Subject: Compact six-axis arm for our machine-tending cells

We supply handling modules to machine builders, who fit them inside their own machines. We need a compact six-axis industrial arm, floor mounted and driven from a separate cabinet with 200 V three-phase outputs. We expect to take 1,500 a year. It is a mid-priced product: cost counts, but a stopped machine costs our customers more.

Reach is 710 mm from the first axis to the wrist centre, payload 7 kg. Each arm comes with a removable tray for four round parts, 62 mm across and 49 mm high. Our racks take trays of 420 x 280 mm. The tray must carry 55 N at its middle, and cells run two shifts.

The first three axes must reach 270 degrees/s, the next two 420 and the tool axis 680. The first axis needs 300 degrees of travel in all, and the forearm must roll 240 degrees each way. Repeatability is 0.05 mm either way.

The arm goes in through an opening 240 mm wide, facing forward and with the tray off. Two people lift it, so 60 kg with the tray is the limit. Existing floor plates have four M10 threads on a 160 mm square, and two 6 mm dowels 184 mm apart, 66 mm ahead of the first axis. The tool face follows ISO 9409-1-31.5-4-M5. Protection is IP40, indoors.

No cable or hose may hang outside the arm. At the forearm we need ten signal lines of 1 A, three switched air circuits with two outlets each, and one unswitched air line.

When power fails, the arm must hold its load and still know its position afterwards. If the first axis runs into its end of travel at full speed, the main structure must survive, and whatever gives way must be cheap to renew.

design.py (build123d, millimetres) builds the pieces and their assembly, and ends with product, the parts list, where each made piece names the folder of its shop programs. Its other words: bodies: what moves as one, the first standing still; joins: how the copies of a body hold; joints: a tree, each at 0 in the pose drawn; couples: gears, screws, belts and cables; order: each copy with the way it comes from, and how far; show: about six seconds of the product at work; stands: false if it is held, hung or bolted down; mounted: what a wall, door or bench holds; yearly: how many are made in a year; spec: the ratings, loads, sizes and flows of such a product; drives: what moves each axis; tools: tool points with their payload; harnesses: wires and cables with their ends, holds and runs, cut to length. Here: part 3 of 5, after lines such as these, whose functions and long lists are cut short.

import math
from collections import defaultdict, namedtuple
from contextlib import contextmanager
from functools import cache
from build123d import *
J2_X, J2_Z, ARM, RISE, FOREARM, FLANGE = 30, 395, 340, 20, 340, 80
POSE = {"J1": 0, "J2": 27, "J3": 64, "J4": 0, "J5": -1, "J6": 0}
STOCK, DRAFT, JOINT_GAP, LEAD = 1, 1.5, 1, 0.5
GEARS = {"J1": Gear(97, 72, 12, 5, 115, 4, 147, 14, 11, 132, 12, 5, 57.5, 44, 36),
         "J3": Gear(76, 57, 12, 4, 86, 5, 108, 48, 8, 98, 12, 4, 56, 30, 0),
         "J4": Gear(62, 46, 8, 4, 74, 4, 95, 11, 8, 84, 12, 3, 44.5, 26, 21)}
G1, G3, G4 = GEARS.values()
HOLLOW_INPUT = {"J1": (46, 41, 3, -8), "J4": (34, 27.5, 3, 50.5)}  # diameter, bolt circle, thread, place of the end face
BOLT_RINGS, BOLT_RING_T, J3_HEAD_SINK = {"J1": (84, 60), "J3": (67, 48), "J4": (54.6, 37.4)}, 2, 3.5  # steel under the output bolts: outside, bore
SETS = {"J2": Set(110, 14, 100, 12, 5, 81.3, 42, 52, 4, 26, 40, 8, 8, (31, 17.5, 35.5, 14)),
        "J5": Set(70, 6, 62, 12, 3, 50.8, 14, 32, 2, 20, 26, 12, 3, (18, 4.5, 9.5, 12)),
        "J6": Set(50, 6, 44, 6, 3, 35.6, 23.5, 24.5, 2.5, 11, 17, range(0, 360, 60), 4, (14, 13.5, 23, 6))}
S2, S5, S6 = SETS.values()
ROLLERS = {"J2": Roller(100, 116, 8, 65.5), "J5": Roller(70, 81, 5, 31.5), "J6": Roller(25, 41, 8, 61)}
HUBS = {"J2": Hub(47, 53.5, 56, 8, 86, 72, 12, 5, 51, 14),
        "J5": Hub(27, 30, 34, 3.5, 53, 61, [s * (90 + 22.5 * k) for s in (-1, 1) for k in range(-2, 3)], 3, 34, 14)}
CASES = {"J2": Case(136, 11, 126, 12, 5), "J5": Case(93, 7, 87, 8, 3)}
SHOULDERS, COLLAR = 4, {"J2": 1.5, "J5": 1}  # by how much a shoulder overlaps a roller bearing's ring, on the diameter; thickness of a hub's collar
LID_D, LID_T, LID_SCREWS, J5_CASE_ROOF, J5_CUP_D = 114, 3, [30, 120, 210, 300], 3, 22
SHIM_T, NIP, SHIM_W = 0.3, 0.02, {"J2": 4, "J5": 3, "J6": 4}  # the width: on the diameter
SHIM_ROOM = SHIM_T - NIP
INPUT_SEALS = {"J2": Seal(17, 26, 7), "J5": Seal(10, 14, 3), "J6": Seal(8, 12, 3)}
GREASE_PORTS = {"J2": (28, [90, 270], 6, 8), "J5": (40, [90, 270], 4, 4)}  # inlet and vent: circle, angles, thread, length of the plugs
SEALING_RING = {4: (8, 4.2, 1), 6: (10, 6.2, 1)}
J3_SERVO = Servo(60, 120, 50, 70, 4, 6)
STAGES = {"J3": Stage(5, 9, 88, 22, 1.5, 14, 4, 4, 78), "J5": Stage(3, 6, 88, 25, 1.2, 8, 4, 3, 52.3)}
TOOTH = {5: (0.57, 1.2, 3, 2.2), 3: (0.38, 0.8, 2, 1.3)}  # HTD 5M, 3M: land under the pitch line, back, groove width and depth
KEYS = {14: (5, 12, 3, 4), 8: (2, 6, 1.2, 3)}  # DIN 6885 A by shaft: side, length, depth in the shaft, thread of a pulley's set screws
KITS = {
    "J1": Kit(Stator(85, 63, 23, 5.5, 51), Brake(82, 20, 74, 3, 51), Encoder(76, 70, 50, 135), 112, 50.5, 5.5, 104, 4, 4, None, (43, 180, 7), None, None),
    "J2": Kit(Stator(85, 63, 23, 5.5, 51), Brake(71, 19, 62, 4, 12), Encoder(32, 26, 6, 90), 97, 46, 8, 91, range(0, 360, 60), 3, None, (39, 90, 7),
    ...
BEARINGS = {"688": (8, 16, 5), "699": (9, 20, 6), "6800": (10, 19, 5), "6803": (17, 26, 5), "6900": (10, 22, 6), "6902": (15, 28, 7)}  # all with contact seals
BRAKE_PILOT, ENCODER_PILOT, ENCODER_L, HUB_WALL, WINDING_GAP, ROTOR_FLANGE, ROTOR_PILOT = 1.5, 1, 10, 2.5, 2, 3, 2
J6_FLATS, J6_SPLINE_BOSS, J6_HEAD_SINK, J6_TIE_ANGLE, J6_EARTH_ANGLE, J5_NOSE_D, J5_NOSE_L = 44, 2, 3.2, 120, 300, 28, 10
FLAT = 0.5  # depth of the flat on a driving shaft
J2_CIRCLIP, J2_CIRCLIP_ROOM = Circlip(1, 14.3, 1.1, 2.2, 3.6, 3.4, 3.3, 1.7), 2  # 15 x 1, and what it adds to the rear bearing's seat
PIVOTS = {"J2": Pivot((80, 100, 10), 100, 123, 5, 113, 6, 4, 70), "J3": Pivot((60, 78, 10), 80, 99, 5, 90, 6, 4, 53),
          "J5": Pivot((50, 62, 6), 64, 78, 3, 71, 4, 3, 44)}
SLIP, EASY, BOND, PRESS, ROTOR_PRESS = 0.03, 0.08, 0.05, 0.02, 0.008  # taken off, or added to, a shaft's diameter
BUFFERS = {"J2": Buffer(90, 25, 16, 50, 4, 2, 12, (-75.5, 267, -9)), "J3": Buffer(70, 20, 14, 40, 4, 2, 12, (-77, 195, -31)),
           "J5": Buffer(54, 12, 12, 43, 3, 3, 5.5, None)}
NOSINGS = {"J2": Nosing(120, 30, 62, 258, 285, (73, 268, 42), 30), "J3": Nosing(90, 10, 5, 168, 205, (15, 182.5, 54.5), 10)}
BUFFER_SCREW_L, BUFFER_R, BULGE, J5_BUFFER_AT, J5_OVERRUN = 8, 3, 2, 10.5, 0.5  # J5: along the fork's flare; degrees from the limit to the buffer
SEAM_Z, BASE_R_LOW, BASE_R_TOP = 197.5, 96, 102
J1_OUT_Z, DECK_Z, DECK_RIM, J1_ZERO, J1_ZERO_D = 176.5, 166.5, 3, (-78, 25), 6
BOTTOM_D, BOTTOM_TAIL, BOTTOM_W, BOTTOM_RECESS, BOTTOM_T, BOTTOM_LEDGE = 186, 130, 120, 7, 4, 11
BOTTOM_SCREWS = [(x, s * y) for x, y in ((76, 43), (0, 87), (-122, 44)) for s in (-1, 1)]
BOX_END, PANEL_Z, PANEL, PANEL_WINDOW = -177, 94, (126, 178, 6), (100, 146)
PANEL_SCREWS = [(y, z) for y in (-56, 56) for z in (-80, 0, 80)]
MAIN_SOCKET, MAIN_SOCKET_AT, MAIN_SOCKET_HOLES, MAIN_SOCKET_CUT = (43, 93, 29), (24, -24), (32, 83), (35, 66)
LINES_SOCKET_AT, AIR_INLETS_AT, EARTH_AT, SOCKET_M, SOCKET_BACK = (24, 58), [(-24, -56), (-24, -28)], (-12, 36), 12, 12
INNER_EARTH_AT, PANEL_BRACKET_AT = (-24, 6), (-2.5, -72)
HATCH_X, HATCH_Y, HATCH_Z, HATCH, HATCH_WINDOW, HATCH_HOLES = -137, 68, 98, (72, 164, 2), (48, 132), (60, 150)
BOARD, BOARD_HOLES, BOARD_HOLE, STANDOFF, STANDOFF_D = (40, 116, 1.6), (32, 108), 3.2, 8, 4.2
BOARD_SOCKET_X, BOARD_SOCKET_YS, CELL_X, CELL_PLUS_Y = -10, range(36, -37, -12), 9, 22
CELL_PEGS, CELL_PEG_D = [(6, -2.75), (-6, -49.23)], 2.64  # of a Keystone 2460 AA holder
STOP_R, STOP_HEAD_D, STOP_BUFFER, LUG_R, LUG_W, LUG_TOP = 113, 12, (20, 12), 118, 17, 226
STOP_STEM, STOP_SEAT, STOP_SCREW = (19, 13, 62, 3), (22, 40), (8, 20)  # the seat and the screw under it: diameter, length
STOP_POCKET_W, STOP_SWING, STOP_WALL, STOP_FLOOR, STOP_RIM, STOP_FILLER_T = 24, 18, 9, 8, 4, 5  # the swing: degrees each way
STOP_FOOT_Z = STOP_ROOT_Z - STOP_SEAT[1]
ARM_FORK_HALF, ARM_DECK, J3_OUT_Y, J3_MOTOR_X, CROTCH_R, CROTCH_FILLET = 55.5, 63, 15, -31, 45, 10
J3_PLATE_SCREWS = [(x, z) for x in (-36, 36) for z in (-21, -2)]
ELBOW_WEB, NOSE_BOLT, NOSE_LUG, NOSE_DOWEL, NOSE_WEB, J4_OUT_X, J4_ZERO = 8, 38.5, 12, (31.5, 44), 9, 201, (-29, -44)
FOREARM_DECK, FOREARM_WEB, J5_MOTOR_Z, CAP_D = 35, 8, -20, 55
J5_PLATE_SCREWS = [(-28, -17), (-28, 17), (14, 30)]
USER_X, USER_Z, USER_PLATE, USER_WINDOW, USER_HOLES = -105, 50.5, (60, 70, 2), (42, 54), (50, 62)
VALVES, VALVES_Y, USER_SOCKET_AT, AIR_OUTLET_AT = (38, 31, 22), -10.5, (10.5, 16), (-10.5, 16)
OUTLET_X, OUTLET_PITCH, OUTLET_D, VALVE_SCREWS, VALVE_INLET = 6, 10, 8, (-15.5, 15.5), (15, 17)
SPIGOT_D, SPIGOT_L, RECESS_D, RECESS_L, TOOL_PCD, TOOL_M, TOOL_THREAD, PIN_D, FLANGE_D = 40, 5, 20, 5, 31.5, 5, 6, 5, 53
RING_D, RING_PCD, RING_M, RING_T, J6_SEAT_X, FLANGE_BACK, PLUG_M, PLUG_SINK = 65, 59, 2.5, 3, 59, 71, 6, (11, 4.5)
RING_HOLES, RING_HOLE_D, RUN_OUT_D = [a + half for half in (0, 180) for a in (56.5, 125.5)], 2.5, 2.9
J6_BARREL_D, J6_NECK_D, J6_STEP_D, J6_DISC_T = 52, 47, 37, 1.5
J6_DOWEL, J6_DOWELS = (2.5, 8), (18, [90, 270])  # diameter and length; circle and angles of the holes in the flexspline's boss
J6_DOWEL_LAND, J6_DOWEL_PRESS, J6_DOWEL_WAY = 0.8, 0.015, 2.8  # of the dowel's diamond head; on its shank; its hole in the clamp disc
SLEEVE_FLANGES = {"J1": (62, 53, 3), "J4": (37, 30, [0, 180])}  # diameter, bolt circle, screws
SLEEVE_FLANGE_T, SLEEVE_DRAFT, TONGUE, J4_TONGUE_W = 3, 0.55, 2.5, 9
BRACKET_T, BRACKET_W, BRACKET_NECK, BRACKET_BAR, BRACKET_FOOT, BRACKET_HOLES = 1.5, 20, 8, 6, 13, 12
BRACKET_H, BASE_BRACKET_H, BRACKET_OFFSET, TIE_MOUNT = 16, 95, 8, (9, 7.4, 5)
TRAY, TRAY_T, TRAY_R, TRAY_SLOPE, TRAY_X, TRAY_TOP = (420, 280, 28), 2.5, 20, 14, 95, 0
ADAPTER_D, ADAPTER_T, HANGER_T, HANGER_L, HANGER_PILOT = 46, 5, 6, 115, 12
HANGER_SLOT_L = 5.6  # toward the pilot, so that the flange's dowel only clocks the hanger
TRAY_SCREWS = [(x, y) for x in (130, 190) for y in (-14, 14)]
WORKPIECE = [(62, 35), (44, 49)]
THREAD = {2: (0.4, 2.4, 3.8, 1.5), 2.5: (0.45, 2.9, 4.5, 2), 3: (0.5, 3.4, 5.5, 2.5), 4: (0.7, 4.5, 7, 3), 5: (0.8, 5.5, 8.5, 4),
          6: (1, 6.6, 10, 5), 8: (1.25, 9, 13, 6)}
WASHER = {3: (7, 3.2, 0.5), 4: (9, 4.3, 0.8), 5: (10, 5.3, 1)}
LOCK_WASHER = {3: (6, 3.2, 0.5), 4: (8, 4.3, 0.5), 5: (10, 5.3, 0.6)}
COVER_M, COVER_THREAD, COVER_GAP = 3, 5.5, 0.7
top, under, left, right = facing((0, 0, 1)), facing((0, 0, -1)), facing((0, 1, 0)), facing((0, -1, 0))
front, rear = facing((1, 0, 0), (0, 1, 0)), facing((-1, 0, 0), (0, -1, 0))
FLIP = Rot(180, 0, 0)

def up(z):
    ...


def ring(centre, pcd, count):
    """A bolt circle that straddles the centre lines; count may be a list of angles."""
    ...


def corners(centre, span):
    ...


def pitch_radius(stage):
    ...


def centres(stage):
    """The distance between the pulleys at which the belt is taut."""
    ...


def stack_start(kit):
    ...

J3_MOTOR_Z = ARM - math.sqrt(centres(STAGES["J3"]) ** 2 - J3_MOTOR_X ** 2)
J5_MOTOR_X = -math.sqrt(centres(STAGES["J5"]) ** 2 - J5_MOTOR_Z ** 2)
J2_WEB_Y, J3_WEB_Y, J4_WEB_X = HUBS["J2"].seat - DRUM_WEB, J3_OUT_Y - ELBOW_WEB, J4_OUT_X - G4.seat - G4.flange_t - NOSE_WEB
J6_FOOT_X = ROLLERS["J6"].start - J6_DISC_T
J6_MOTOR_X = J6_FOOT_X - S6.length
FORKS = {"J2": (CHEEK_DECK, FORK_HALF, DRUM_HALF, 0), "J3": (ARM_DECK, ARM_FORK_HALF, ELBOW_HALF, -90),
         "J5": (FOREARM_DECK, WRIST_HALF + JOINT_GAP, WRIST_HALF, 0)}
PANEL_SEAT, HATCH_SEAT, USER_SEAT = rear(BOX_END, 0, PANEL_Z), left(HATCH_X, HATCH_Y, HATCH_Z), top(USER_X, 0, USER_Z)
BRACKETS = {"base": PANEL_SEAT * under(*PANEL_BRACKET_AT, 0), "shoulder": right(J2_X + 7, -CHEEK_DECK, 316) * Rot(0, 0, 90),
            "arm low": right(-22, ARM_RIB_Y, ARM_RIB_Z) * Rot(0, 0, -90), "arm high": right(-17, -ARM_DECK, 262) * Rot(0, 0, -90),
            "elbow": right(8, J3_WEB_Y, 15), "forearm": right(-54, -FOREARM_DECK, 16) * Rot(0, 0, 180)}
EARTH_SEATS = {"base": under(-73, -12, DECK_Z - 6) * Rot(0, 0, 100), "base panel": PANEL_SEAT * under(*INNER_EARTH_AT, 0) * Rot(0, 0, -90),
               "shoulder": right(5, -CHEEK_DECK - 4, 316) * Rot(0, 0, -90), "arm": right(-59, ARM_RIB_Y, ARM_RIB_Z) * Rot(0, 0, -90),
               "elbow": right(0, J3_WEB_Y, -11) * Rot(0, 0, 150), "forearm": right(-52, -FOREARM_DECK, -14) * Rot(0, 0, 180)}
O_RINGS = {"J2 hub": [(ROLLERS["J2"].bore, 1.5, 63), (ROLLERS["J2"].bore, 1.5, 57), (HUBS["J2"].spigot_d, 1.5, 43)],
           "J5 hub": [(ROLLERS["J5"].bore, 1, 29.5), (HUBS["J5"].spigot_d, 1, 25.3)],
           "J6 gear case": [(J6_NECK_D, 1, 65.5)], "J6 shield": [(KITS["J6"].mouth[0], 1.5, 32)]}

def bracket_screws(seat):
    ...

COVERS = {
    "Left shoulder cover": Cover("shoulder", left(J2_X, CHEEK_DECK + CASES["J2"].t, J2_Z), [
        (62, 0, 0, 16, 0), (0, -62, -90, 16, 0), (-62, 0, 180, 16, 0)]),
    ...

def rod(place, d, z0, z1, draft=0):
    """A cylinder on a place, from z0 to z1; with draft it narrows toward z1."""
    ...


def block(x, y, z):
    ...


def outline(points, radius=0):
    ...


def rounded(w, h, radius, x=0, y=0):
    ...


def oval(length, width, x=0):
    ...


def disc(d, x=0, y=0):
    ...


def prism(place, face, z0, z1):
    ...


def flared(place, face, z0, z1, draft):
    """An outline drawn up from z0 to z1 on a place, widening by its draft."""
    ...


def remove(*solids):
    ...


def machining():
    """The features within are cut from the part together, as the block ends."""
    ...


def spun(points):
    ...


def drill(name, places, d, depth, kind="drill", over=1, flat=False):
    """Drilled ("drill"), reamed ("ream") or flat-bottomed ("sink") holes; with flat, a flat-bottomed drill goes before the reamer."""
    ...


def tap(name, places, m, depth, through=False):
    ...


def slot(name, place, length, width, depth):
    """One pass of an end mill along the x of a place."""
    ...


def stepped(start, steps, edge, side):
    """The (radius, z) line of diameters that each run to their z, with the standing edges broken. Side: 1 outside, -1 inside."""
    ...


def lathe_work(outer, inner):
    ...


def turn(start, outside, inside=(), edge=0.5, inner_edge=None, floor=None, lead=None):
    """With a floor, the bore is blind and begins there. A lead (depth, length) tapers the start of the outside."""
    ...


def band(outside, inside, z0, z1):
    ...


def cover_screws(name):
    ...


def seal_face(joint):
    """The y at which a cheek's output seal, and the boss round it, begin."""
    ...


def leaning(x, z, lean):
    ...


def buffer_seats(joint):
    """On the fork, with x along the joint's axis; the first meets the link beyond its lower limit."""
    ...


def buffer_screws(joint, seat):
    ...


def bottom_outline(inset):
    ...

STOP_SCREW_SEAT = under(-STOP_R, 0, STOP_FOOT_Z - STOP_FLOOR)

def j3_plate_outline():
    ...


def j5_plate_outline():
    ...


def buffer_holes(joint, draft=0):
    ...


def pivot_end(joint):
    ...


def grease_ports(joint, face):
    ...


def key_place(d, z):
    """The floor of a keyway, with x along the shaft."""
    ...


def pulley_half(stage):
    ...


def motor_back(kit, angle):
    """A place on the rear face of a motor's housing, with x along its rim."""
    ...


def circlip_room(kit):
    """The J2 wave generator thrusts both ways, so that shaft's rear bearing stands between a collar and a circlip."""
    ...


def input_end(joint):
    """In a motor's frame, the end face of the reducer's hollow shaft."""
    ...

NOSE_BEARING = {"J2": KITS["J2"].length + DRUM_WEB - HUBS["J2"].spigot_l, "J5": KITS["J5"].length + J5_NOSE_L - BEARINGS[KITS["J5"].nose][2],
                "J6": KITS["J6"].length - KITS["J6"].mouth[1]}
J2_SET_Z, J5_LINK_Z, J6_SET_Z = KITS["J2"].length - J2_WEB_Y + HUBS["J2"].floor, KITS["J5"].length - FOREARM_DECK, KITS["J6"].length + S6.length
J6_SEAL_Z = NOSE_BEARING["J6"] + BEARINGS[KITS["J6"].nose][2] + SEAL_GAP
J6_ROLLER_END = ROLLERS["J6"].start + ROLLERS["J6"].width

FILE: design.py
def make_tool_flange():
    """The output seal runs on the ground spigot. Six screws grip the flexspline with 35 N m; the pilot centres it, and a diamond dowel keeps its zero."""
    roller, floor, shoulder = ROLLERS["J6"], FLANGE - RECESS_L, J6_ROLLER_END + SHIM_ROOM
    with BuildPart() as flange:
        turn(J6_FOOT_X - 2, [(S6.boss_bore - SLIP, roller.start), (roller.bore - SLIP, shoulder), (roller.bore + SHOULDERS + 2, shoulder + 0.5),
                             (J6_STEP_D, FLANGE_BACK), (SPIGOT_D, FLANGE)],
             [(PLUG_M - THREAD[PLUG_M][0], floor - PLUG_SINK[1]), (PLUG_SINK[0], floor), (RECESS_D, FLANGE)], edge=0.3)
        with machining():
            tap("flexspline screws", ring(under(0, 0, roller.start), S6.boss_pcd, S6.boss_n), S6.boss_m, 9.5)
            drill("flexspline dowel", ring(under(0, 0, roller.start), *J6_DOWELS)[1:], J6_DOWEL[0], J6_DOWEL[1] / 2 + 0.5, "ream")
            drill("run-outs", ring(up(floor), S6.boss_pcd, S6.boss_n), RUN_OUT_D, 4)
            tap("grease plug", [up(floor - PLUG_SINK[1])], PLUG_M, 10)
            tap("tool threads", ring(up(FLANGE), TOOL_PCD, 4), TOOL_M, TOOL_THREAD + 0.5)
            drill("pin hole", ring(up(FLANGE), TOOL_PCD, [0]), PIN_D, PIN_D, "ream")
    return flange.part


def make_tray_adapter():
    with BuildPart() as adapter:
        turn(-4, [(RECESS_D - SLIP, 0), (ADAPTER_D, ADAPTER_T), (HANGER_PILOT - SLIP, ADAPTER_T + HANGER_T - 0.5)])
        with machining():
            drill("bolt holes", ring(up(ADAPTER_T), TOOL_PCD, 4), THREAD[TOOL_M][1], ADAPTER_T + 0.5)
            drill("way for the dowel", ring(up(ADAPTER_T), TOOL_PCD, [0]), THREAD[TOOL_M][1], ADAPTER_T + 0.5)
    return adapter.part


# ================================================================ sheet pieces
def holes(places, d):
    remove(*[rod(p, d, -20, 20) for p in places])


def slots(points, m, angle):
    """Slots that let a motor plate slide to tension its belt."""
    remove(*[prism(Pos(*p) * Rot(0, 0, angle), oval(THREAD[m][1] + 3, THREAD[m][1]), -1, 9) for p in points])


PLATE_SCREWS = {"J3": [(x, -z) for x, z in J3_PLATE_SCREWS], "J5": [(x, -z) for x, z in J5_PLATE_SCREWS]}


def motor_plate(joint, shape, slide, pilot, motor):
    stage = STAGES[joint]
    with BuildPart() as plate:
        extrude(shape, stage.plate_t)
        slots(PLATE_SCREWS[joint], stage.m, slide)
        holes([Location()], pilot + 0.3)
        if joint in KITS:
            holes(ring(Location(), motor.pcd, 4), THREAD[motor.m][1])
        else:
            with machining():
                tap("motor screws", ring(up(stage.plate_t), motor.pcd, 4), motor.m, stage.plate_t, through=True)
    return plate.part


def make_j3_motor_plate():
    return motor_plate("J3", j3_plate_outline(), 90, J3_SERVO.pilot, J3_SERVO)


def make_j5_motor_plate():
    return motor_plate("J5", j5_plate_outline(), 0, J5_NOSE_D, KITS["J5"])


def bolt_ring(joint):
    """Spreads the preload of a reducer's output bolts over the casting."""
    gear, (outside, inside) = GEARS[joint], BOLT_RINGS[joint]
    with BuildPart() as part:
        extrude(disc(outside) - disc(inside), BOLT_RING_T)
        holes(ring(Location(), gear.out_pcd, gear.out_n), THREAD[gear.out_m][1])
    return part.part


def make_j1_bolt_ring():
    return bolt_ring("J1")


def make_j3_bolt_ring():
    return bolt_ring("J3")


def make_j4_bolt_ring():
    return bolt_ring("J4")


def make_j2_lid():
    """Keeps the grease in, on a bead of sealant; it is screwed to the circular spline's jacking threads."""
    with BuildPart() as lid:
        extrude(disc(LID_D), LID_T)
        holes(ring(Location(), S2.pcd, S2.n), THREAD[S2.m][2] + 0.7)
        holes(ring(Location(), S2.pcd, LID_SCREWS), THREAD[4][1])
        with machining():
            tap("grease ports", grease_ports("J2", up(LID_T)), GREASE_PORTS["J2"][2], LID_T, through=True)
    return lid.part


def make_j6_clamp_disc():
    with BuildPart() as part:
        extrude(disc(ROLLERS["J6"].bore + SHOULDERS + 1) - disc(S6.boss_bore + 0.3), J6_DISC_T)
        with machining():
            drill("screw holes", ring(up(J6_DISC_T), S6.boss_pcd, S6.boss_n), THREAD[S6.boss_m][1] - 0.2, J6_DISC_T + 0.5)
            drill("ways for the dowel", ring(up(J6_DISC_T), *J6_DOWELS), J6_DOWEL_WAY, J6_DISC_T + 0.5)
    return part.part


def bent(t, leg, foot, half):
    """An angle bent on a radius of its thickness: the leg's outside on y = 0, the foot's on z = 0, toward -y."""
    side = outline([(0, 0), (0, leg), (-t, leg), (-t, t), (-foot, t), (-foot, 0)])
    for corner, r in (((0, 0, 0), 2 * t), ((-t, t, 0), t)):
        side = side.fillet_2d(r, side.vertices().sort_by_distance(corner)[:1])
    return prism(front(0, 0, 0), side, -half, half)


def bracket_edge(height):
    waist = height - BRACKET_BAR
    return [(BRACKET_W / 2, waist - 3.5), (BRACKET_NECK / 2, waist - 3.5), (BRACKET_NECK / 2, waist), (BRACKET_W / 2, waist), (BRACKET_W / 2, height)]


def cable_bracket(height):
    edge = [(BRACKET_W / 2, -2), *bracket_edge(height)]
    with BuildPart() as bracket:
        add(bent(BRACKET_T, height + 1, BRACKET_FOOT, BRACKET_W))
        add(prism(right(0, 0, 0), outline(edge + [(-x, z) for x, z in edge[::-1]], 1), -1, 20), mode=Mode.INTERSECT)
        holes(bracket_screws(Location()), THREAD[3][1])
    return bracket.part


def make_cable_bracket():
    return cable_bracket(BRACKET_H)


def make_long_cable_bracket():
    return cable_bracket(BASE_BRACKET_H)


def make_bottom_plate():
    with BuildPart() as plate:
        extrude(bottom_outline(0.6), BOTTOM_T)
        holes([Pos(*p) for p in BOTTOM_SCREWS], THREAD[4][1])
    return plate.part


def make_connector_panel():
    with BuildPart() as panel:
        with BuildSketch():
            RectangleRounded(*PANEL[:2], 8)
            with Locations(MAIN_SOCKET_AT):  # cut-out of a size 10B bulkhead housing
                RectangleRounded(*MAIN_SOCKET_CUT, 2, mode=Mode.SUBTRACT)
        extrude(amount=PANEL[2])
        holes([Pos(*p) for p in PANEL_SCREWS], THREAD[4][1])
        holes([Pos(*p) for p in (LINES_SOCKET_AT, *AIR_INLETS_AT)], SOCKET_M + 0.3)
        with machining():
            tap("socket and earth screws", [*corners(Pos(*MAIN_SOCKET_AT, PANEL[2]), MAIN_SOCKET_HOLES), Pos(*INNER_EARTH_AT, PANEL[2])], 4, PANEL[2], True)
            tap("earth terminal", [Pos(*EARTH_AT, PANEL[2])], 5, PANEL[2], True)
            tap("bracket screws", [p * FLIP for p in bracket_screws(under(*PANEL_BRACKET_AT, PANEL[2]))], 3, PANEL[2], True)
    return panel.part


def make_battery_hatch():
    with BuildPart() as hatch:
        with BuildSketch():
            RectangleRounded(*HATCH[:2], 6)
        extrude(amount=HATCH[2])
        holes(corners(Location(), HATCH_HOLES), THREAD[3][1])
        holes(corners(Location(), BOARD_HOLES), STANDOFF_D)
    return hatch.part


def make_user_plate():
    with BuildPart() as plate:
        with BuildSketch():
            RectangleRounded(*USER_PLATE[:2], 5)
            with Locations(*[(x, VALVES_Y) for x in (-OUTLET_X, OUTLET_X)]):
                SlotCenterToCenter(2 * OUTLET_PITCH, OUTLET_D + 0.6, rotation=90, mode=Mode.SUBTRACT)
        extrude(amount=USER_PLATE[2])
        holes(corners(Location(), USER_HOLES) + [Pos(x, VALVES_Y) for x in VALVE_SCREWS], THREAD[3][1])
        holes([Pos(*USER_SOCKET_AT), Pos(*AIR_OUTLET_AT)], SOCKET_M + 0.3)
    return plate.part


HANGER_DROP = TRAY[2] - TRAY_TOP + HANGER_T  # from the flange's axis to the hanger's underside


def hanger_blank():
    with BuildPart() as blank:
        add(bent(HANGER_T, HANGER_DROP + ADAPTER_D, HANGER_L, ADAPTER_D))
        add(prism(right(0, 0, HANGER_DROP) * Rot(0, 0, -90), oval(100 + ADAPTER_D, ADAPTER_D, 50), -1, HANGER_L + 1), mode=Mode.INTERSECT)
    return blank.part


def make_tray_hanger():
    centre = right(0, 0, HANGER_DROP)
    with BuildPart() as hanger:
        add(hanger_blank())
        with machining():
            drill("bolt holes", ring(centre * FLIP, TOOL_PCD, 4), THREAD[TOOL_M][1], HANGER_T + 0.5)
            drill("pilot", [centre * FLIP], HANGER_PILOT, HANGER_T + 0.5, "ream")
            slot("pin slot", *ring(centre * FLIP, TOOL_PCD, [0]), HANGER_SLOT_L, PIN_D + SLIP, HANGER_T + 0.5)
            tap("tray screws", [under(y, FLANGE + ADAPTER_T - x, 0) for x, y in TRAY_SCREWS], 4, HANGER_T, through=True)
    return hanger.part


def tray_form(inside, rise=0):
    """The pan as a solid, to its outer or inner face, standing on z = 0."""
    lean, t = math.tan(math.radians(TRAY_SLOPE)), TRAY_T * inside
    shrink = (TRAY[2] - t) * lean + t * math.hypot(1, lean)
    pan = flared(Location(), rounded(TRAY[0] - 2 * shrink, TRAY[1] - 2 * shrink, TRAY_R - shrink), t, TRAY[2] + rise, TRAY_SLOPE)
    return pan.fillet(3 * TRAY_T - t, pan.edges().group_by(Axis.Z)[0])


TRAY_HOLES = [Pos(x - TRAY_X - TRAY[0] / 2, y) for x, y in TRAY_SCREWS]


def make_tray():
    with BuildPart() as tray:
        add(tray_form(False))
        remove(tray_form(True, 1))
        holes(TRAY_HOLES, THREAD[4][1])
    return tray.part


def make_junction_board():
    with BuildPart() as board:
        with BuildSketch():
            Rectangle(*BOARD[:2])
        extrude(amount=BOARD[2])
        holes(corners(Location(), BOARD_HOLES), BOARD_HOLE)
        holes([Pos(CELL_X + x, CELL_PLUS_Y + y) for x, y in CELL_PEGS], CELL_PEG_D)
    return board.part


# ================================================================ bought pieces
def d_bore(d, z0, z1, flat_from=None):
    return rod(Location(), d, z0, z1).cut(block((-d, FLAT - d / 2 - 0.02), (-d, d), (z0 - 1 if flat_from is None else flat_from, z1 + 1)))


def hexagon(across, z0, z1):
    return prism(Location(), outline([tuple(p.position)[:2] for p in ring(Location(), across / math.cos(math.pi / 6), range(0, 360, 60))]), z0, z1)


def screw(m, length, kind="ISO4762"):
    shank, button = [(0, -length), (0.38 * m, -length), (m / 2, 0.12 * m - length), (m / 2, 0)], min(0.95 * m, 5.25)
    head, key = {"ISO4762": ([(THREAD[m][2] / 2, 0), (THREAD[m][2] / 2, 0.9 * m), (THREAD[m][2] / 2 - 0.08 * m, m), (0, m)], THREAD[m][3]),
                 "ISO7380": ([(button, 0), (button, 0.08 * m), (0.9 * button, 0.22 * m), (0.39 * m, 0.55 * m), (0, 0.55 * m)], (m + 1) / 2),
                 "ISO4026": ([(0, 0)], m / 2)}[kind]
    with BuildPart() as part:
        add(spun(shank + head))
        remove(hexagon(key, head[-1][1] - 0.45 * m, 2 * m))
    return part.part


def tube(outside, inside, z0, z1):
    with BuildPart() as part:
        add(band(outside, inside, z0, z1))
    return part.part


def washer(m, sizes=WASHER):
    return tube(*sizes[m][:2], 0, sizes[m][2])


def circlip(c):
    """Sprung into its groove, with the gap toward -y; it thins toward its lugs."""
    inner, across = c.groove_d / 2, (c.gap + c.lug_w) / 2
    with BuildPart() as part:
        with BuildSketch() as flat:
            with Locations((0, 0.2 * c.back)):
                Circle(inner + 0.8 * c.back)
            with Locations((-across, -0.6 * inner), (across, -0.6 * inner)):
                Rectangle(c.lug_w, inner + c.lug, align=(Align.CENTER, Align.MAX))
            Circle(inner + c.lug, mode=Mode.INTERSECT)
            Circle(inner, mode=Mode.SUBTRACT)
            Rectangle(c.gap, inner + 2 * c.lug, align=(Align.CENTER, Align.MAX), mode=Mode.SUBTRACT)
            fillet(flat.vertices(), 0.15 * c.back)
            down = math.sqrt((inner + c.lug - c.hole) ** 2 - across ** 2)
            with Locations((-across, -down), (across, -down)):
                Circle(c.hole / 2, mode=Mode.SUBTRACT)
        extrude(amount=c.t)
    return part.part


def dowel(d, length, oversize=0):
    with BuildPart() as pin:
        add(lathe_work(stepped(0, [(d + oversize, length)], min(0.5, d / 8), 1), []))
    return pin.part


def hole_cap(d, length, wall=1):
    """A cup that is pushed into a hole, rim first, until its closed end is flush."""
    with BuildPart() as cap:
        add(spun([(0, 0), (0, -wall), (d / 2 - wall, -wall), (d / 2 - wall, -length), (d / 2 - LEAD, -length), (d / 2, 2 * LEAD - length), (d / 2, 0)]))
    return cap.part


def diamond_dowel(d, length, land, oversize):
    """Its lower half, the head, is a slip fit and is relieved to two lands on y, so that it locates only that way."""
    flanks = [(land / 2, -d / 2), (0.4 * d, 0), (land / 2, d / 2), (land / 2, d), (d, d), (d, -d), (land / 2, -d)]
    head = length / 2 - 0.2
    with BuildPart() as pin:
        add(dowel(d, length, oversize))
        remove(tube(2 * d, d - SLIP, 0, head))
        remove(*[prism(Rot(0, 0, a), outline(flanks), 0, head) for a in (0, 180)])
    return pin.part


def stop_buffer(joint):
    """The steel plate that the screws bear on is bonded to the rubber, and drawn as one with it."""
    b = BUFFERS[joint]
    with BuildPart() as buffer:
        extrude(rounded(b.length, b.width, BUFFER_R), b.height)
        fillet(buffer.edges().group_by(Axis.Z)[-1], BUFFER_R - 0.5)
        remove(*buffer_holes(joint))
    return buffer.part


def lip_seal(seal):
    """Case and lip are drawn as one full section."""
    r = seal.bore / 2
    with BuildPart() as part:
        add(spun([(seal.d / 2, 0), (seal.d / 2, seal.width), (r + 0.3, seal.width), (r - 0.04, seal.width / 2), (r + 0.3, 0)]))
    return part.part


def o_ring(d, cord):
    with BuildPart() as part:
        Torus((d + cord) / 2, cord / 2)
    return part.part


def shim_size(joint, side):
    """Outside and bore."""
    roller, width = ROLLERS[joint], SHIM_W[joint]
    return (roller.d, roller.d - width) if side == "outer" else (roller.bore + width, roller.bore)


def shim(joint, side):
    return tube(*shim_size(joint, side), 0, SHIM_T)


def bearing_ring(size, outer):
    d, big, width = size[:3]
    split = d + (0.48 if size in ROLLERS.values() else 0.32) * (big - d)
    return tube(big, split + 0.2, 0, width) if outer else tube(split, d, 0, width)


def floating_ring(size, outer):
    """The balls keep an unclamped outer ring on its inner one; they are drawn as one ridge in its groove."""
    d, big, width = size
    seat, land, crest = (big if outer else d) / 2, *[(d + share * (big - d)) / 2 + 0.1 * outer for share in (0.3, 0.7)]
    with BuildPart() as part:
        add(spun([(seat, 0), (land, 0), (crest, width / 2), (land, width), (seat, width)]))
    return part.part


def output_depth(gear):
    return 2 * gear.out_m + 2


def flange_bolts(joint):
    """The seats of the screws that hold a reducer's flange, in the reducer's frame."""
    g = GEARS[joint]
    return ring(up(g.seat + g.flange_t - J3_HEAD_SINK) if joint == "J3" else up(g.seat) * Rot(0, 180, 0), g.pcd, g.n)


def input_face(joint):
    z = HOLLOW_INPUT[joint][3]
    return under(0, 0, z) if z < 0 else up(z)


def housing_threads(joint):
    """For the J1 sleeve, and the jacking holes in the J3 flange, to which a cover is screwed."""
    return {"J1": ring(up(G1.length), *SLEEVE_FLANGES["J1"][1:]), "J3": ring(up(G3.length), G3.pcd, [0, 180])}.get(joint, [])


def reducer_housing(joint):
    g = GEARS[joint]
    steps = [(g.body_d, g.seat), (g.flange_d, g.seat + g.flange_t)] + [(g.body_d - SLIP, g.length)] * (g.length > g.seat + g.flange_t)
    with BuildPart() as housing:
        add(spun([*stepped(g.step, steps, 0.4, 1), (0, g.length), (0, g.step)]))
        remove(rod(Location(), g.out_d + 0.6, 0, output_depth(g) + 0.3), rod(Location(), g.shaft_d + 0.2, 0, g.length))
        remove(*[rod(p, THREAD[g.m][1], -g.flange_t, 0) for p in flange_bolts(joint)])
        if joint == "J3":
            remove(*[rod(p, THREAD[g.m][2] + 0.5, 0, 9) for p in flange_bolts(joint)])
        if threads := housing_threads(joint):
            remove(*[rod(p, 3, -6.5, 0) for p in threads])
    return housing.part


def reducer_output(joint):
    g = GEARS[joint]
    with BuildPart() as output:
        add(spun([*stepped(0, [(g.out_d, output_depth(g))], 0.4, 1), (0, output_depth(g)), (0, 0)]))
        remove(*[rod(p, g.out_m, -2 * g.out_m, 0) for p in ring(FLIP, g.out_pcd, g.out_n)])
        if g.bore:
            holes([Location()], g.shaft_d + 0.6)
    return output.part


def reducer_input(joint):
    g = GEARS[joint]
    with BuildPart() as shaft:
        if joint in HOLLOW_INPUT:
            d, pcd, m, end = HOLLOW_INPUT[joint]
            add(rod(Location(), g.shaft_d, min(end, 0.5), max(end, g.length - 1)))
            add(rod(Location(), d, *((end, -0.4) if end < 0 else (g.length + 0.4, end))))
            remove(rod(Location(), g.bore, -60, 60), *[rod(p, m, -6, 0) for p in ring(input_face(joint), pcd, 6)])
        else:
            add(rod(Location(), g.shaft_d, output_depth(g) + 0.5, g.length))
            add(keyed_end(g.length, STAGES[joint].y - J3_OUT_Y))
    return shaft.part

def parallel_key(d):
    side, length, _, _ = KEYS[d]
    with BuildPart() as part:
        extrude(oval(length, side), side)
    return part.part


def keyed_end(start, pulley):
    """A bought shaft's end under a J3 pulley."""
    d = STAGES["J3"].shaft_d
    side, length, _, _ = KEYS[d]
    return rod(Location(), d - SLIP, start, pulley + length / 2 + 1).cut(prism(key_place(d, pulley), oval(length, side), 0, side))


def keyed_bore(d):
    side, _, depth, _ = KEYS[d]
    return [rod(Location(), d, -60, 60), block((depth - d / 2 - side - 0.2, 0), (-side / 2 - 0.01, side / 2 + 0.01), (-60, 60))]


def spline_threads(joint):
    """Places, thread and depth of the tapped holes in a circular spline."""
    g = SETS[joint]
    return ring(up(g.length), g.pcd, {"J2": LID_SCREWS, "J5": g.n, "J6": []}[joint]), min(g.m, 4), g.width


def circular_spline(joint):
    """The fine teeth of a gear set are drawn as smooth faces."""
    g = SETS[joint]
    with BuildPart() as spline:
        add(tube(g.d, g.pitch_d + 0.1, g.length - g.width, g.length))
        if joint == "J6":
            add(tube(KITS["J6"].mouth[0], g.pitch_d + 0.1, g.length, g.length + J6_SPLINE_BOSS))
        places, m, depth = spline_threads(joint)
        remove(*[rod(p, m, -depth, 0) for p in places], *[rod(p, THREAD[g.m][1], -g.width, 0) for p in ring(up(g.length), g.pcd, g.n) if joint != "J5"])
    return spline.part


def flexspline(joint):
    g = SETS[joint]
    r, wall, boss = g.pitch_d / 2 - 0.1, round(0.012 * g.pitch_d, 1), g.boss_d / 2
    with BuildPart() as cup:
        add(spun([(g.boss_bore / 2, 0), (boss, 0), (boss, g.boss_t - wall), (r, g.boss_t - wall), (r, g.length - 0.5), (r - wall, g.length - 0.5),
                  (r - wall, g.boss_t), (g.boss_bore / 2, g.boss_t)]))
        holes(ring(Location(), g.boss_pcd, g.boss_n), THREAD[g.boss_m][1])
        if joint == "J6":
            holes(ring(Location(), *J6_DOWELS), J6_DOWEL[0])
    return cup.part


def wave_generator(joint):
    g = SETS[joint]
    (d, start, end, shaft), r, low, high = g.hub, round(0.483 * g.pitch_d, 1), g.length - g.width + 0.3, g.length - 0.5
    dish = [(0.25 * g.pitch_d, high), (0.25 * g.pitch_d, end)] * (end < high)
    with BuildPart() as plug:
        add(spun([(0, start), (d / 2, start), (d / 2, low), (r, low), (r, high), *dish, (0, end)]))
        if joint == "J2":
            remove(*keyed_bore(shaft), rod(Location(), shaft + 0.6, start, start + 1, 45))
        elif joint == "J5":
            add(rod(Location(), 0.6 * g.pitch_d, end - 3, low))
            remove(d_bore(shaft, 0, g.length, start + 1))
        else:
            remove(FLIP * d_bore(shaft, -g.length, 0, 1 - end))
    return plug.part


def servo_sockets(servo):
    """The mouths of a motor's power and encoder sockets."""
    return [front(servo.side / 2 - 2, y, 22 - servo.length) for y in (-8, 6)]


def servo_case(servo):
    a, cap = servo.side, 32 - servo.length
    with BuildPart() as case:
        add(prism(Location(), rounded(a, a, 0.1 * a), cap, 0))
        add([rod(Location(), servo.pilot, 0, 2.5), rod(Location(), 0.85 * a, -servo.length, cap)])
        add(block((0, a / 2 - 2), (-15, 15), (14 - servo.length, cap)))
        for place in ring(Location(), servo.pcd, 4):
            remove(rod(place, THREAD[servo.m][1], -20, 0), prism(place, oval(40, 2 * servo.m + 1, 19.5 - servo.m), -servo.length, -servo.flange_t))
        remove(rod(Location(), STAGES["J3"].shaft_d + 0.1, -a, 9))
        remove(*[prism(p, rounded(w, h, 0), -deep, 1) for p, (w, h, deep) in zip(servo_sockets(servo), ((10.3, 7.3, 6.3), (14.2, 4.9, 4.8)))])
    return case.part


def servo_shaft(servo):
    with BuildPart() as shaft:
        add(keyed_end(0.2 - servo.side, STAGES["J3"].y - ARM_DECK))
    return shaft.part


def set_screw_size(stage):
    m = KEYS[stage.shaft_d][3]
    return m, m + 1


def set_screw_seats(stage):
    """One screw bears on the key, the other on the shaft, a quarter turn on."""
    (side, _, depth, _), r, length = KEYS[stage.shaft_d], stage.shaft_d / 2, set_screw_size(stage)[1]
    return [rear(depth - r - side - length, 0, 0), left(0, r - SLIP / 2 + length, 0)]


def stock_pulley(stage):
    """One flange: the two pulleys of a stage have it on opposite sides, so that the belt is guided and still slides on."""
    land, _, width, depth = TOOTH[stage.pitch]
    r, half = pitch_radius(stage) - land, pulley_half(stage)
    with BuildPart() as pulley:
        add(rod(Location(), 2 * r, -half, half))
        remove(*[prism(Rot(0, 0, k * 360 / stage.pulley), oval(3 * width, width, r - depth + 1.5 * width), -half, half) for k in range(stage.pulley)])
        add(rod(FLIP, 2 * r + 4, half, stage.width / 2 + stage.rim))
        m, length = set_screw_size(stage)
        remove(*keyed_bore(stage.shaft_d), *[rod(p, m, -length - 1, r) for p in set_screw_seats(stage)])
    return pulley.part


def timing_belt(stage):
    """Round the reducer's pulley at the origin and the motor's on +x; the first tooth lies on -x."""
    land, back, width, depth = TOOTH[stage.pitch]
    r, run, length = pitch_radius(stage), centres(stage), stage.teeth * stage.pitch
    wrap = r * math.pi / 2

    def at(s, h):
        s %= length
        side, s = (1, s) if s <= length / 2 else (-1, length - s)
        if s < wrap:
            return -(r + h) * math.cos(s / r), side * (r + h) * math.sin(s / r)
        if s < wrap + run:
            return s - wrap, side * (r + h)
        return run + (r + h) * math.cos((length / 2 - s) / r), side * (r + h) * math.sin((length / 2 - s) / r)

    tooth = [(-0.42, 0), (-0.25, 0.8), (0.25, 0.8), (0.42, 0)]
    inside = [at(k * stage.pitch + u * width, 0.02 - land - v * depth) for k in range(stage.teeth) for u, v in tooth]
    p = [at(s, back) for s in (-wrap, 0, wrap, wrap + run, length / 2, -wrap - run)]
    outside = Wire([Edge.make_three_point_arc(*p[:3]), Edge.make_line(p[2], p[3]), Edge.make_three_point_arc(*p[3:]), Edge.make_line(p[5], p[0])])
    with BuildPart() as belt:
        extrude(Face(outside, [Wire.make_polygon(inside)]), stage.width / 2, both=True)
    return belt.part


def stator(kit):
    s, start = kit.stator, stack_start(kit)
    with BuildPart() as part:
        add(tube(s.d, s.gap_d, start, start + s.stack))
        add(tube(s.d - 1.5 - 2 * WINDING_GAP, s.gap_d + 2.6, start - s.head, start + s.stack + s.head))
        remove(*[prism(p, rounded(2.4, 1.2, 0), 0, 60) for p in ring(Location(), s.gap_d, 18)])
    return part.part


def magnet_ring(kit):
    return tube(kit.stator.gap_d - 1.2, kit.stator.hub_d, stack_start(kit) - 2, stack_start(kit) + kit.stator.stack + 2)


def brake_screw_length(kit):
    return 20 if kit.brake.length > 18 else 16


def brake_screws(kit):
    return ring(under(0, 0, min(2 * kit.brake.m, kit.floor) - brake_screw_length(kit)), kit.brake.pcd, 4)


def encoder_screws(kit, z=0):
    return ring(under(0, 0, -kit.brake.length - z), kit.encoder.pcd, [0, 180])


def encoder_socket(kit):
    return Rot(0, 0, kit.encoder.socket) * front(kit.encoder.d / 2, 0, -kit.brake.length - ENCODER_L / 2)


def brake_body(kit):
    """Its face holds the rear bearing's outer ring, and its back pilots the encoder."""
    d, length, _, m, shaft = kit.brake
    with BuildPart() as brake:
        add(tube(d, shaft + 2 * HUB_WALL + 1, -length, 0))
        remove(rod(Location(), kit.encoder.pcd - 5, -length, ENCODER_PILOT - length))
        if kit.bearing:
            remove(rod(Location(), BEARINGS[kit.bearing][1] - 3, -0.5 - circlip_room(kit), 0))
        remove(*[rod(p, THREAD[m][1], -length, 0) for p in brake_screws(kit)], *[rod(p, THREAD[m][2] + 0.5, 0, length) for p in brake_screws(kit)])
        remove(*[rod(p, 2, -5, 0) for p in encoder_screws(kit)])
    return brake.part


def brake_hub(kit):
    _, length, _, _, shaft = kit.brake
    with BuildPart() as hub:
        add(rod(Location(), shaft + 2 * HUB_WALL, ENCODER_PILOT + 0.5 - length, -1.5 - circlip_room(kit)))
        remove(d_bore(shaft, -length, 0))
    return hub.part


def encoder_body(kit):
    face = -kit.brake.length
    with BuildPart() as encoder:
        add([rod(Location(), kit.encoder.d, face - ENCODER_L, face), rod(Location(), kit.encoder.pcd - 5 - SLIP, face, face + ENCODER_PILOT - 0.2)])
        remove(rod(Location(), kit.encoder.bore + 7, face - 7.5, 0), prism(encoder_socket(kit), rounded(9.2, 4.6, 0), -3.3, 1))
        if not kit.bearing:
            remove(rod(Location(), kit.encoder.bore, face - ENCODER_L, 0))
        holes(encoder_screws(kit), THREAD[2][1])
    return encoder.part


def encoder_disc(kit):
    return tube(kit.encoder.bore + 6, kit.encoder.bore, -kit.brake.length - 7, -kit.brake.length)


def main_socket():
    w, h, deep = MAIN_SOCKET
    with BuildPart() as socket:
        add(prism(Location(), rounded(w, h, 5), 0, 4))
        add(prism(Location(), rounded(w, h - 22, 5), 4, deep))
        add(prism(Location(), rounded(MAIN_SOCKET_CUT[0] - 1, MAIN_SOCKET_CUT[1] - 1, 2), -SOCKET_BACK, 0))
        remove(prism(Location(), rounded(w - 6, h - 28, 3), deep - 10, deep))
        remove(*[rod(Pos(5 * i, 4 * j), 2.4, deep - 16, deep) for i in range(-2, 3) for j in range(-7, 8)])
        holes(corners(Location(), MAIN_SOCKET_HOLES), THREAD[4][1])
        for y in (-1, 1):  # locking lever
            add(prism(right(0, y * (h / 2 - 10.5), deep / 2) * Rot(0, 0, 45), oval(42, 12, 15), -1, 1))
        add(rod(right(0, 0, deep / 2) * Rot(0, 0, 45) * Pos(30, 0), 10, 10.5 - h / 2, h / 2 - 10.5))
    return socket.part


def round_socket(height, mouth):
    with BuildPart() as socket:
        add([rod(Location(), SOCKET_M, -SOCKET_BACK, 0), rod(Location(), 19, 0, 3), rod(Location(), 15, 3, height, 6)])
        if mouth:
            remove(rod(Location(), mouth, height - 12, height), rod(Location(), 2.5, -SOCKET_BACK, height))
    return socket.part


def socket_nut():
    with BuildPart() as nut:
        add(hexagon(18, 0, 6))
        holes([Location()], SOCKET_M)
    return nut.part


def workpiece():
    with BuildPart() as piece:
        turn(0, WORKPIECE, edge=1)
    return piece.part


def tie_mount():
    with BuildPart() as mount:
        extrude(rounded(*TIE_MOUNT[:2], 1.5), TIE_MOUNT[2])
        remove(rod(Location(), THREAD[3][1], 0, 9), rod(Location(), 6, 1, 9), block((-1.4, 1.4), (-9, 9), (2.8, TIE_MOUNT[2] - 1)))
    return mount.part


VALVE_SOCKET = right(-8, -OUTLET_PITCH - 4.8, -16)


def valve_block():
    length, width, height = VALVES
    with BuildPart() as valves:
        add(prism(Location(), rounded(length, width, 2), -9, 0))
        add([prism(Pos(0, k * OUTLET_PITCH), rounded(length, 9.6, 1), -height, -9) for k in (-1, 0, 1)])
        add(block((VALVE_INLET[0], length / 2 - 0.5), (OUTLET_PITCH - 4.5, OUTLET_PITCH + 4.5), (-height - VALVE_INLET[1] - 4.5, -height)))  # inlet elbow
        outlets = [Pos(x, k * OUTLET_PITCH) for x in (-OUTLET_X, OUTLET_X) for k in (-1, 0, 1)]
        add([rod(p, OUTLET_D, 0, 6) for p in outlets])
        remove(*[rod(p, 4, -6, 6) for p in outlets], *[rod(Pos(x, 0), 3, -7, 0) for x in VALVE_SCREWS])
        remove(prism(VALVE_SOCKET, rounded(10.4, 4.6, 0), -3.3, 1))
    return valves.part


# ================================================================ where each copy goes, in the order of assembly
LINK = {"base": Location(), "shoulder": Rot(0, 0, POSE["J1"])}
LINK["arm"] = LINK["shoulder"] * Pos(J2_X, 0, J2_Z) * Rot(0, POSE["J2"], 0)
LINK["elbow"] = LINK["arm"] * up(ARM) * Rot(0, POSE["J3"] - 90, 0)
LINK["forearm"] = LINK["elbow"] * Pos(FOREARM, 0, RISE) * Rot(POSE["J4"], 0, 0)
LINK["wrist"] = LINK["forearm"] * Rot(0, POSE["J5"], 0)
LINK["flange"] = LINK["wrist"] * Rot(POSE["J6"], 0, 0)
BASE, SHOULDER, LOWER_ARM, ELBOW, FORK, WRIST, TOOL = LINK.values()
# A joint: the link that it stands on, the link that it moves, its sense about its gear's z (1 or -1), and its gear's place in each of the two.
JOINTS = {"J1": ("base", "shoulder", 1, top(0, 0, J1_OUT_Z), top(0, 0, J1_OUT_Z)),
          "J2": ("shoulder", "arm", 1, left(J2_X, HUBS["J2"].floor, J2_Z), left(0, HUBS["J2"].floor, 0)),
          "J3": ("arm", "elbow", 1, left(0, J3_OUT_Y, ARM), left(0, J3_OUT_Y, 0)),
          "J4": ("elbow", "forearm", -1, rear(J4_OUT_X, 0, RISE), rear(J4_OUT_X - FOREARM, 0, 0)),
          "J5": ("forearm", "wrist", 1, left(0, HUBS["J5"].floor, 0), left(0, HUBS["J5"].floor, 0)),
          "J6": ("wrist", "flange", -1, rear(J6_FOOT_X, 0, 0), rear(J6_FOOT_X, 0, 0))}
UNIT = {j: LINK[on] * place for j, (on, _, _, place, _) in JOINTS.items()}
OUTPUT = {j: LINK[moves] * place for j, (_, moves, _, _, place) in JOINTS.items()}
MIDDLE = {j: UNIT[j] * up(-JOINTS[j][3].position.Y) for j in FORKS}
PLATE = {"J3": LOWER_ARM * left(J3_MOTOR_X, ARM_DECK, J3_MOTOR_Z), "J5": FORK * left(J5_MOTOR_X, FOREARM_DECK, J5_MOTOR_Z)}
SERVO = PLATE["J3"] * Rot(0, 0, 90)
# A built-in motor: the link that carries it, and the face that it is screwed to.
MOUNTS = {"J1": ("base", top(0, 0, DECK_Z)), "J2": ("arm", LOWER_ARM * left(0, J2_WEB_Y, 0) * Rot(0, 0, 180)),
          "J4": ("elbow", ELBOW * front(J4_WEB_X, 0, RISE)), "J5": ("forearm", PLATE["J5"]), "J6": ("wrist", WRIST * front(J6_MOTOR_X, 0, 0))}
KIT = {j: face * up(-KITS[j].length) for j, (_, face) in MOUNTS.items()}
SLEEVE = {"J1": UNIT["J1"] * up(G1.length), "J4": FORK * front(J4_OUT_X - FOREARM + FOREARM_WEB, 0, 0) * Rot(0, 0, 180)}
BRACKET = {name: LINK[name.split()[0]] * seat for name, seat in BRACKETS.items()}
PANEL_FACE, USER_FACE = PANEL_SEAT * up(PANEL[2]), FORK * USER_SEAT * up(USER_PLATE[2])
TRAY_PLACE = TOOL * Pos(TRAY_X + TRAY[0] / 2, 0, TRAY_TOP - TRAY[2])
WRIST_TIE = KIT["J6"] * motor_back(KITS["J6"], J6_TIE_ANGLE)
EARTH = {name: LINK[name.split()[0]] * seat for name, seat in EARTH_SEATS.items()}
EARTH["wrist"] = KIT["J6"] * motor_back(KITS["J6"], J6_EARTH_ANGLE) * Rot(0, 0, 180)
CASTINGS = {"shoulder": "Shoulder", "arm": "Lower arm", "elbow": "Elbow housing", "forearm": "Forearm", "wrist": "Wrist housing"}
BRACKET_COPY, EARTH_COPY, MOTOR_BUILT = {}, {}, {}
SCREW_NAMES = {"ISO4762": "Screw", "ISO7380": "Button screw", "ISO4026": "Set screw"}
PLACES, BODIES, JOINS, STANDARD, STEPS = defaultdict(list), defaultdict(list), [], {}, [[]]


def xyz(vector):
    return [round(v, 4) for v in vector]


def way(place, sign=1):
    return [round(v * sign, 7) for v in place.z_axis.direction]


def place(piece, on, *places):
    names = [f"{piece}-{len(PLACES[piece]) + k + 1}" for k in range(len(places))]
    PLACES[piece] += places
    BODIES[on] += names
    return names


def step(names, direction=None, travel=60, **how):
    STEPS[-1].append({"put": names, **({"from": direction, "travel": travel} if direction else {}), **how})
    return names


def fit(piece, on, places, travel=60, sign=1):
    """Puts copies in along the z of their places."""
    return step(place(piece, on, *places), way(places[0], sign) if STEPS[-1] else None, travel)


def screws(m, length, on, places, travel=60, kind="ISO4762"):
    """All go in with medium thread locker. The gears' cap screws are class 12.9, tightened as such in steel and as 8.8 in the castings."""
    name = f"{SCREW_NAMES[kind]} M{m}x{length}".replace(".", "_")
    STANDARD[name] = {"bought": f"{kind} M{m}x{length}", "finish": "blackened steel"}
    return fit(name, on, places, travel)


def join(a, b, how):
    JOINS.append([f"{a}-1" if a in PLACES else a, f"{b}-1" if b in PLACES else b, how])


@contextmanager
def bench(name, direction=None, travel=60, **how):
    """A group that is built aside and then put in."""
    STEPS.append([])
    yield
    steps = STEPS.pop()
    STEPS[-1].append({"group": name, "steps": steps})
    step([f"@{name}"], direction, travel, **how)


def belt_plane(joint):
    """On the reducer's axis in the middle of the belt, x toward the motor."""
    motor = (MIDDLE[joint].inverse() * PLATE[joint]).position
    return MIDDLE[joint] * up(STAGES[joint].y) * Rot(0, 0, math.degrees(math.atan2(motor.Y, motor.X)))


def input_place(joint):
    across = -belt_plane(joint).x_axis.direction if joint in STAGES else KIT[joint].x_axis.direction
    return Plane(UNIT[joint].position, across, way(UNIT[joint])).location


def motor_pulley(joint):
    stage = STAGES[joint]
    return belt_plane(joint) * Pos(centres(stage), 0) * Rot(0, 0, stage.teeth % 2 * 180 / stage.pulley)


def reducer(joint):
    on, moves = JOINTS[joint][:2][::-1 if joint == "J1" else 1]  # J1 stands on its output ring
    return (place(f"{joint} reducer", on, UNIT[joint]) + place(f"{joint} reducer output", moves, OUTPUT[joint])
            + place(f"{joint} wave generator", f"{joint} input", input_place(joint)))


def reducer_screws(joint, on, length, travel=60):
    screws(GEARS[joint].m, length, on, [UNIT[joint] * p for p in flange_bolts(joint)], travel)


def output_screws(joint, on, web, length, travel):
    g, seat = GEARS[joint], OUTPUT[joint] * under(0, 0, -web)
    fit(f"{joint} bolt ring", on, [seat], travel)
    screws(g.out_m, length, on, ring(seat * up(BOLT_RING_T), g.out_pcd, g.out_n), travel)


def fit_key(d, on, spot):
    return fit("Key {0}x{0}x{1}".format(*KEYS[d]), on, [spot * key_place(d, 0)], 10)


def fit_pulley(joint, on, spot, shaft, sign=1):
    """The key drives; retaining compound takes up the play of the bore, and two set screws hold the pulley endwise."""
    stage = STAGES[joint]
    fit_key(stage.shaft_d, on, spot)
    pulley, = fit(f"{joint} pulley", on, [spot], 60, sign)
    for seat in set_screw_seats(stage):
        screws(*set_screw_size(stage), on, [spot * seat], 20, "ISO4026")
    join(pulley, shaft, "glue")


def fit_bracket(name, travel=60):
    on = name.split()[0]
    BRACKET_COPY[name], = fit("Long cable bracket" if on == "base" else "Cable bracket", on, [BRACKET[name]], travel)
    screws(3, 6, on, bracket_screws(BRACKET[name] * up(BRACKET_T)), travel + 50)


def fit_sleeve(joint, on, travel):
    fit(f"{joint} sleeve", on, [SLEEVE[joint]], travel)
    screws(3, 8, on, ring(SLEEVE[joint] * up(SLEEVE_FLANGE_T), *SLEEVE_FLANGES[joint][1:]), travel)


def fit_terminal(on, seat, m, length):
    """A ring terminal goes between the two washers, on bare metal."""
    fit(f"Lock washer M{m}", on, [seat], 90)
    fit(f"Washer M{m}", on, [seat * up(LOCK_WASHER[m][2])], 90)
    return fit(f"Earth screw M{m}x{length}", on, [seat * up(LOCK_WASHER[m][2] + WASHER[m][2])], 90)


def fit_earth_screw(name):
    EARTH_COPY[name], = fit_terminal(name.split()[0], EARTH[name], 3 if name == "wrist" else 4, 8)


def fit_belt(joint, plate_screw, travel):
    stage, on = STAGES[joint], JOINTS[joint][0]
    seats = [PLATE[joint] * top(x, y, stage.plate_t) for x, y in PLATE_SCREWS[joint]]
    fit(f"Washer M{stage.m}", on, seats, travel)
    screws(stage.m, plate_screw, on, [p * up(WASHER[stage.m][2]) for p in seats], travel)
    step(place(f"{joint} belt", on, belt_plane(joint)), in_place="wound")


def bearing(name, inner_on, outer_on, spot, sign, shaft=None):
    inner, _ = step(place(f"{name} inner ring", inner_on, spot) + place(f"{name} outer ring", outer_on, spot), way(spot, sign), 80)
    if shaft:
        join(inner, shaft, "press")


def fit_buffers(joint):
    b, on = BUFFERS[joint], JOINTS[joint][0]
    for seat in buffer_seats(joint):
        fit(f"{joint} buffer", on, [LINK[on] * seat], 40)
        fit(f"Buffer screw M{b.m}x{BUFFER_SCREW_L}", on, buffer_screws(joint, LINK[on] * seat * up(b.heads)), 40)


def fit_nosing(joint, casting):
    on = JOINTS[joint][0]
    join(*fit(f"{joint} nosing", on, [LINK[on] * leaning(*NOSINGS[joint].seat)]), casting, "glue")


def fit_seal(piece, on, spot, housing, sign=1):
    join(*fit(piece, on, [spot], 60, sign), housing, "press")


def fit_o_ring(d, cord, on, spot, sign=1):
    name = f"O-ring {d:g}x{cord}".replace(".", "_")
    STANDARD[name] = {"bought": f"ORING {d:g}x{cord}", "material": "rubber NBR"}
    fit(name, on, [spot], 60, sign)


def fit_o_rings(rings, on, axis, sign=1):
    for d, cord, z in rings:
        fit_o_ring(d - 2 * cord, cord, on, axis * up(z), sign)


def fit_plugs(m, length, on, ports):
    fit(f"Sealing ring M{m}", on, ports)
    screws(m, length, on, [p * up(SEALING_RING[m][2]) for p in ports], kind="ISO7380")


def fit_pivot(joint, length):
    p, (on, moves) = PIVOTS[joint], JOINTS[joint][:2]
    seat = MIDDLE[joint] * under(0, 0, -FORKS[joint][0])
    with bench(f"{joint} pivot", way(seat), 70):
        fit(f"{joint} pivot", on, [seat])
        bearing(f"{joint} bearing", on, moves, seat * up(pivot_end(joint)), -1, f"{joint} pivot")
        fit(f"{joint} liner", on, [seat])
    screws(p.m, length, on, ring(seat * up(p.flange_t), p.pcd, p.n))
    join(f"{joint} liner", f"{joint} pivot", "snap")


def fit_hub(joint):
    hub, (on, moves) = HUBS[joint], JOINTS[joint][:2]
    axis = OUTPUT[joint] * up(-hub.floor)
    start, rings = ROLLERS[joint].start, O_RINGS[f"{joint} hub"]
    fit_seal(f"{joint} output seal", on, MIDDLE[joint] * up(seal_face(joint)), CASTINGS[on])
    fit(f"{joint} outer shim", on, [MIDDLE[joint] * up(start - SHIM_T)])
    with bench(f"{joint} hub", way(axis), 80):
        fit(f"{joint} hub", moves, [axis])
        bearing(f"{joint} roller bearing", moves, on, axis * up(start), -1)
        fit(f"{joint} inner shim", moves, [axis * up(start - SHIM_T)], 60, -1)
        fit_o_rings(rings[:1], moves, axis, -1)
        fit(f"{joint} spacer", moves, [axis], 60, -1)
        fit_o_rings(rings[1:], moves, axis, -1)
    screws(hub.m, hub.length, moves, ring(axis * up(hub.heads), hub.pcd, hub.n), 80)


def flexspline_screws(joint, over, length):
    g = SETS[joint]
    screws(g.boss_m, length, JOINTS[joint][1], ring(OUTPUT[joint] * up(g.boss_t + over), g.boss_pcd, g.boss_n), 80)


def case_screws(joint, length):
    case = CASES[joint]
    screws(case.m, length, JOINTS[joint][0], ring(MIDDLE[joint] * up(FORKS[joint][0] + case.t), case.pcd, case.n))


def rotor_of(joint):
    """The body, the piece and the place of a built-in motor's rotor."""
    if joint == "J5":
        return "J5 motor", "J5 shaft", motor_pulley("J5") * up(-J5_LINK_Z - STAGES["J5"].y)
    return f"{joint} input", f"{joint} rotor" if joint in HOLLOW_INPUT else f"{joint} shaft", KIT[joint]


def fit_stator(joint):
    for piece in ("motor housing", "stator"):
        fit(f"{joint} {piece}", MOUNTS[joint][0], [KIT[joint]])
    join(f"{joint} stator", f"{joint} motor housing", "glue")


def fit_rotor(joint, sign, travel):
    kit, (rotor, shaft, spot) = KITS[joint], rotor_of(joint)
    with bench(f"{joint} rotor", way(spot, sign), travel):
        fit(shaft, rotor, [spot])
        fit(f"{joint} magnet ring", rotor, [spot], 100)
        if kit.nose:
            bearing(f"Bearing {kit.nose}", rotor, MOUNTS[joint][0], spot * up(NOSE_BEARING[joint]), 1, shaft)
    join(f"{joint} magnet ring", shaft, "glue")


def fit_brake_and_encoder(joint):
    kit, spot, on, (rotor, shaft, turned) = KITS[joint], KIT[joint], MOUNTS[joint][0], rotor_of(joint)
    step(place(f"{joint} brake", on, spot) + place(f"{joint} brake hub", rotor, turned), way(spot, -1), 130)
    screws(kit.brake.m, brake_screw_length(kit), on, [spot * p for p in brake_screws(kit)], 130)
    step(place(f"{joint} encoder", on, spot) + place(f"{joint} encoder disc", rotor, turned), way(spot, -1), 130)
    MOTOR_BUILT[joint] = screws(2, 14, on, [spot * p for p in encoder_screws(kit, ENCODER_L)], 130)[-1]
    join(f"{joint} brake hub", shaft, "glue")  # the flat drives; retaining compound takes up its play
    join(f"{joint} encoder disc", shaft, "glue")


def motor_screws(joint, length, travel, sunk=0):
    kit = KITS[joint]
    screws(kit.m, length, MOUNTS[joint][0], ring(KIT[joint] * under(0, 0, sunk - BRAKE_PILOT), kit.pcd, kit.angles), travel)


def fit_hollow_motor(joint, length, travel):
    _, pcd, m, _ = HOLLOW_INPUT[joint]
    fit_rotor(joint, -1, travel)
    screws(m, 8, f"{joint} input", ring(KIT[joint] * under(0, 0, input_end(joint) - ROTOR_FLANGE), pcd, 6), travel)
    with bench(f"{joint} stator", way(KIT[joint], -1), travel):
        fit_stator(joint)
    motor_screws(joint, length, travel)
    fit_brake_and_encoder(joint)


def build_motor(joint):
    """A motor with a shaft and bearings of its own, built on the bench."""
    kit, on, (rotor, shaft, _) = KITS[joint], MOUNTS[joint][0], rotor_of(joint)
    fit_stator(joint)
    fit_rotor(joint, 1, 100)
    bearing(f"Bearing {kit.bearing}", rotor, on, KIT[joint], -1, shaft)
    if joint == "J2":
        fit("J2 circlip", rotor, [KIT[joint] * up(-J2_CIRCLIP.groove_w)], 60, -1)
    if joint == "J5":
        fit("J5 shield", on, [KIT[joint]])
    if joint == "J6":
        with bench("J6 shield", way(KIT[joint])):
            fit("J6 shield", on, [KIT[joint]])
            fit_seal("J6 input seal", on, KIT[joint] * up(J6_SEAL_Z), "J6 shield")
            fit_o_rings(O_RINGS["J6 shield"], on, KIT[joint])
        join(*fit("J6 wave generator", rotor, [input_place("J6")], 60, -1), shaft, "press")
    fit_brake_and_encoder(joint)


def fit_cover(name, turned=Location()):
    link, seam, rows = COVERS[name]
    fit(name, link, [LINK[link] * turned * seam])
    for length in sorted({row[3] for row in rows}):
        screws(COVER_M, length, link, [LINK[link] * turned * p * up(length - COVER_THREAD) for p, row in zip(cover_screws(name), rows) if row[3] == length])


def fit_socket(piece, on, spot, thickness):
    fit(piece, on, [spot])
    fit("Socket nut", on, [spot * under(0, 0, -thickness) * Rot(0, 0, 30)])


# J1
fit("Base", "base", [BASE])
fit("J1 stop pin", "base", [top(-STOP_R, 0, STOP_FOOT_Z)], 120)

screws(*STOP_SCREW, "base", [STOP_SCREW_SEAT], 130)
fit("J1 stop filler", "base", [top(-STOP_R, 0, SEAM_Z - STOP_FILLER_T)])
fit("J1 buffer", "base", [top(-STOP_R, 0, SEAM_Z)])
fit_earth_screw("base")
with bench("shoulder", way(BASE), 140):
    step(reducer("J1"))
    fit_sleeve("J1", "shoulder", 170)
    fit("Shoulder", "shoulder", [SHOULDER], 100)
    reducer_screws("J1", "shoulder", 20, 140)
    fit_bracket("shoulder")
    fit_earth_screw("shoulder")
    fit_buffers("J2")
    fit_nosing("J2", "Shoulder")
output_screws("J1", "base", J1_OUT_Z - DECK_Z, 20, 220)
fit_hollow_motor("J1", 60, 200)
# J2
with bench("lower arm", way(LOWER_ARM), 200):
    fit("Lower arm", "arm", [LOWER_ARM])
    fit_buffers("J3")
    fit_nosing("J3", "Lower arm")
    fit_bracket("arm low")
    fit_bracket("arm high")
    fit_earth_screw("arm")
fit_hub("J2")
fit_seal("Shaft seal", "arm", OUTPUT["J2"] * up(-2 - INPUT_SEALS["J2"].width), "J2 hub")
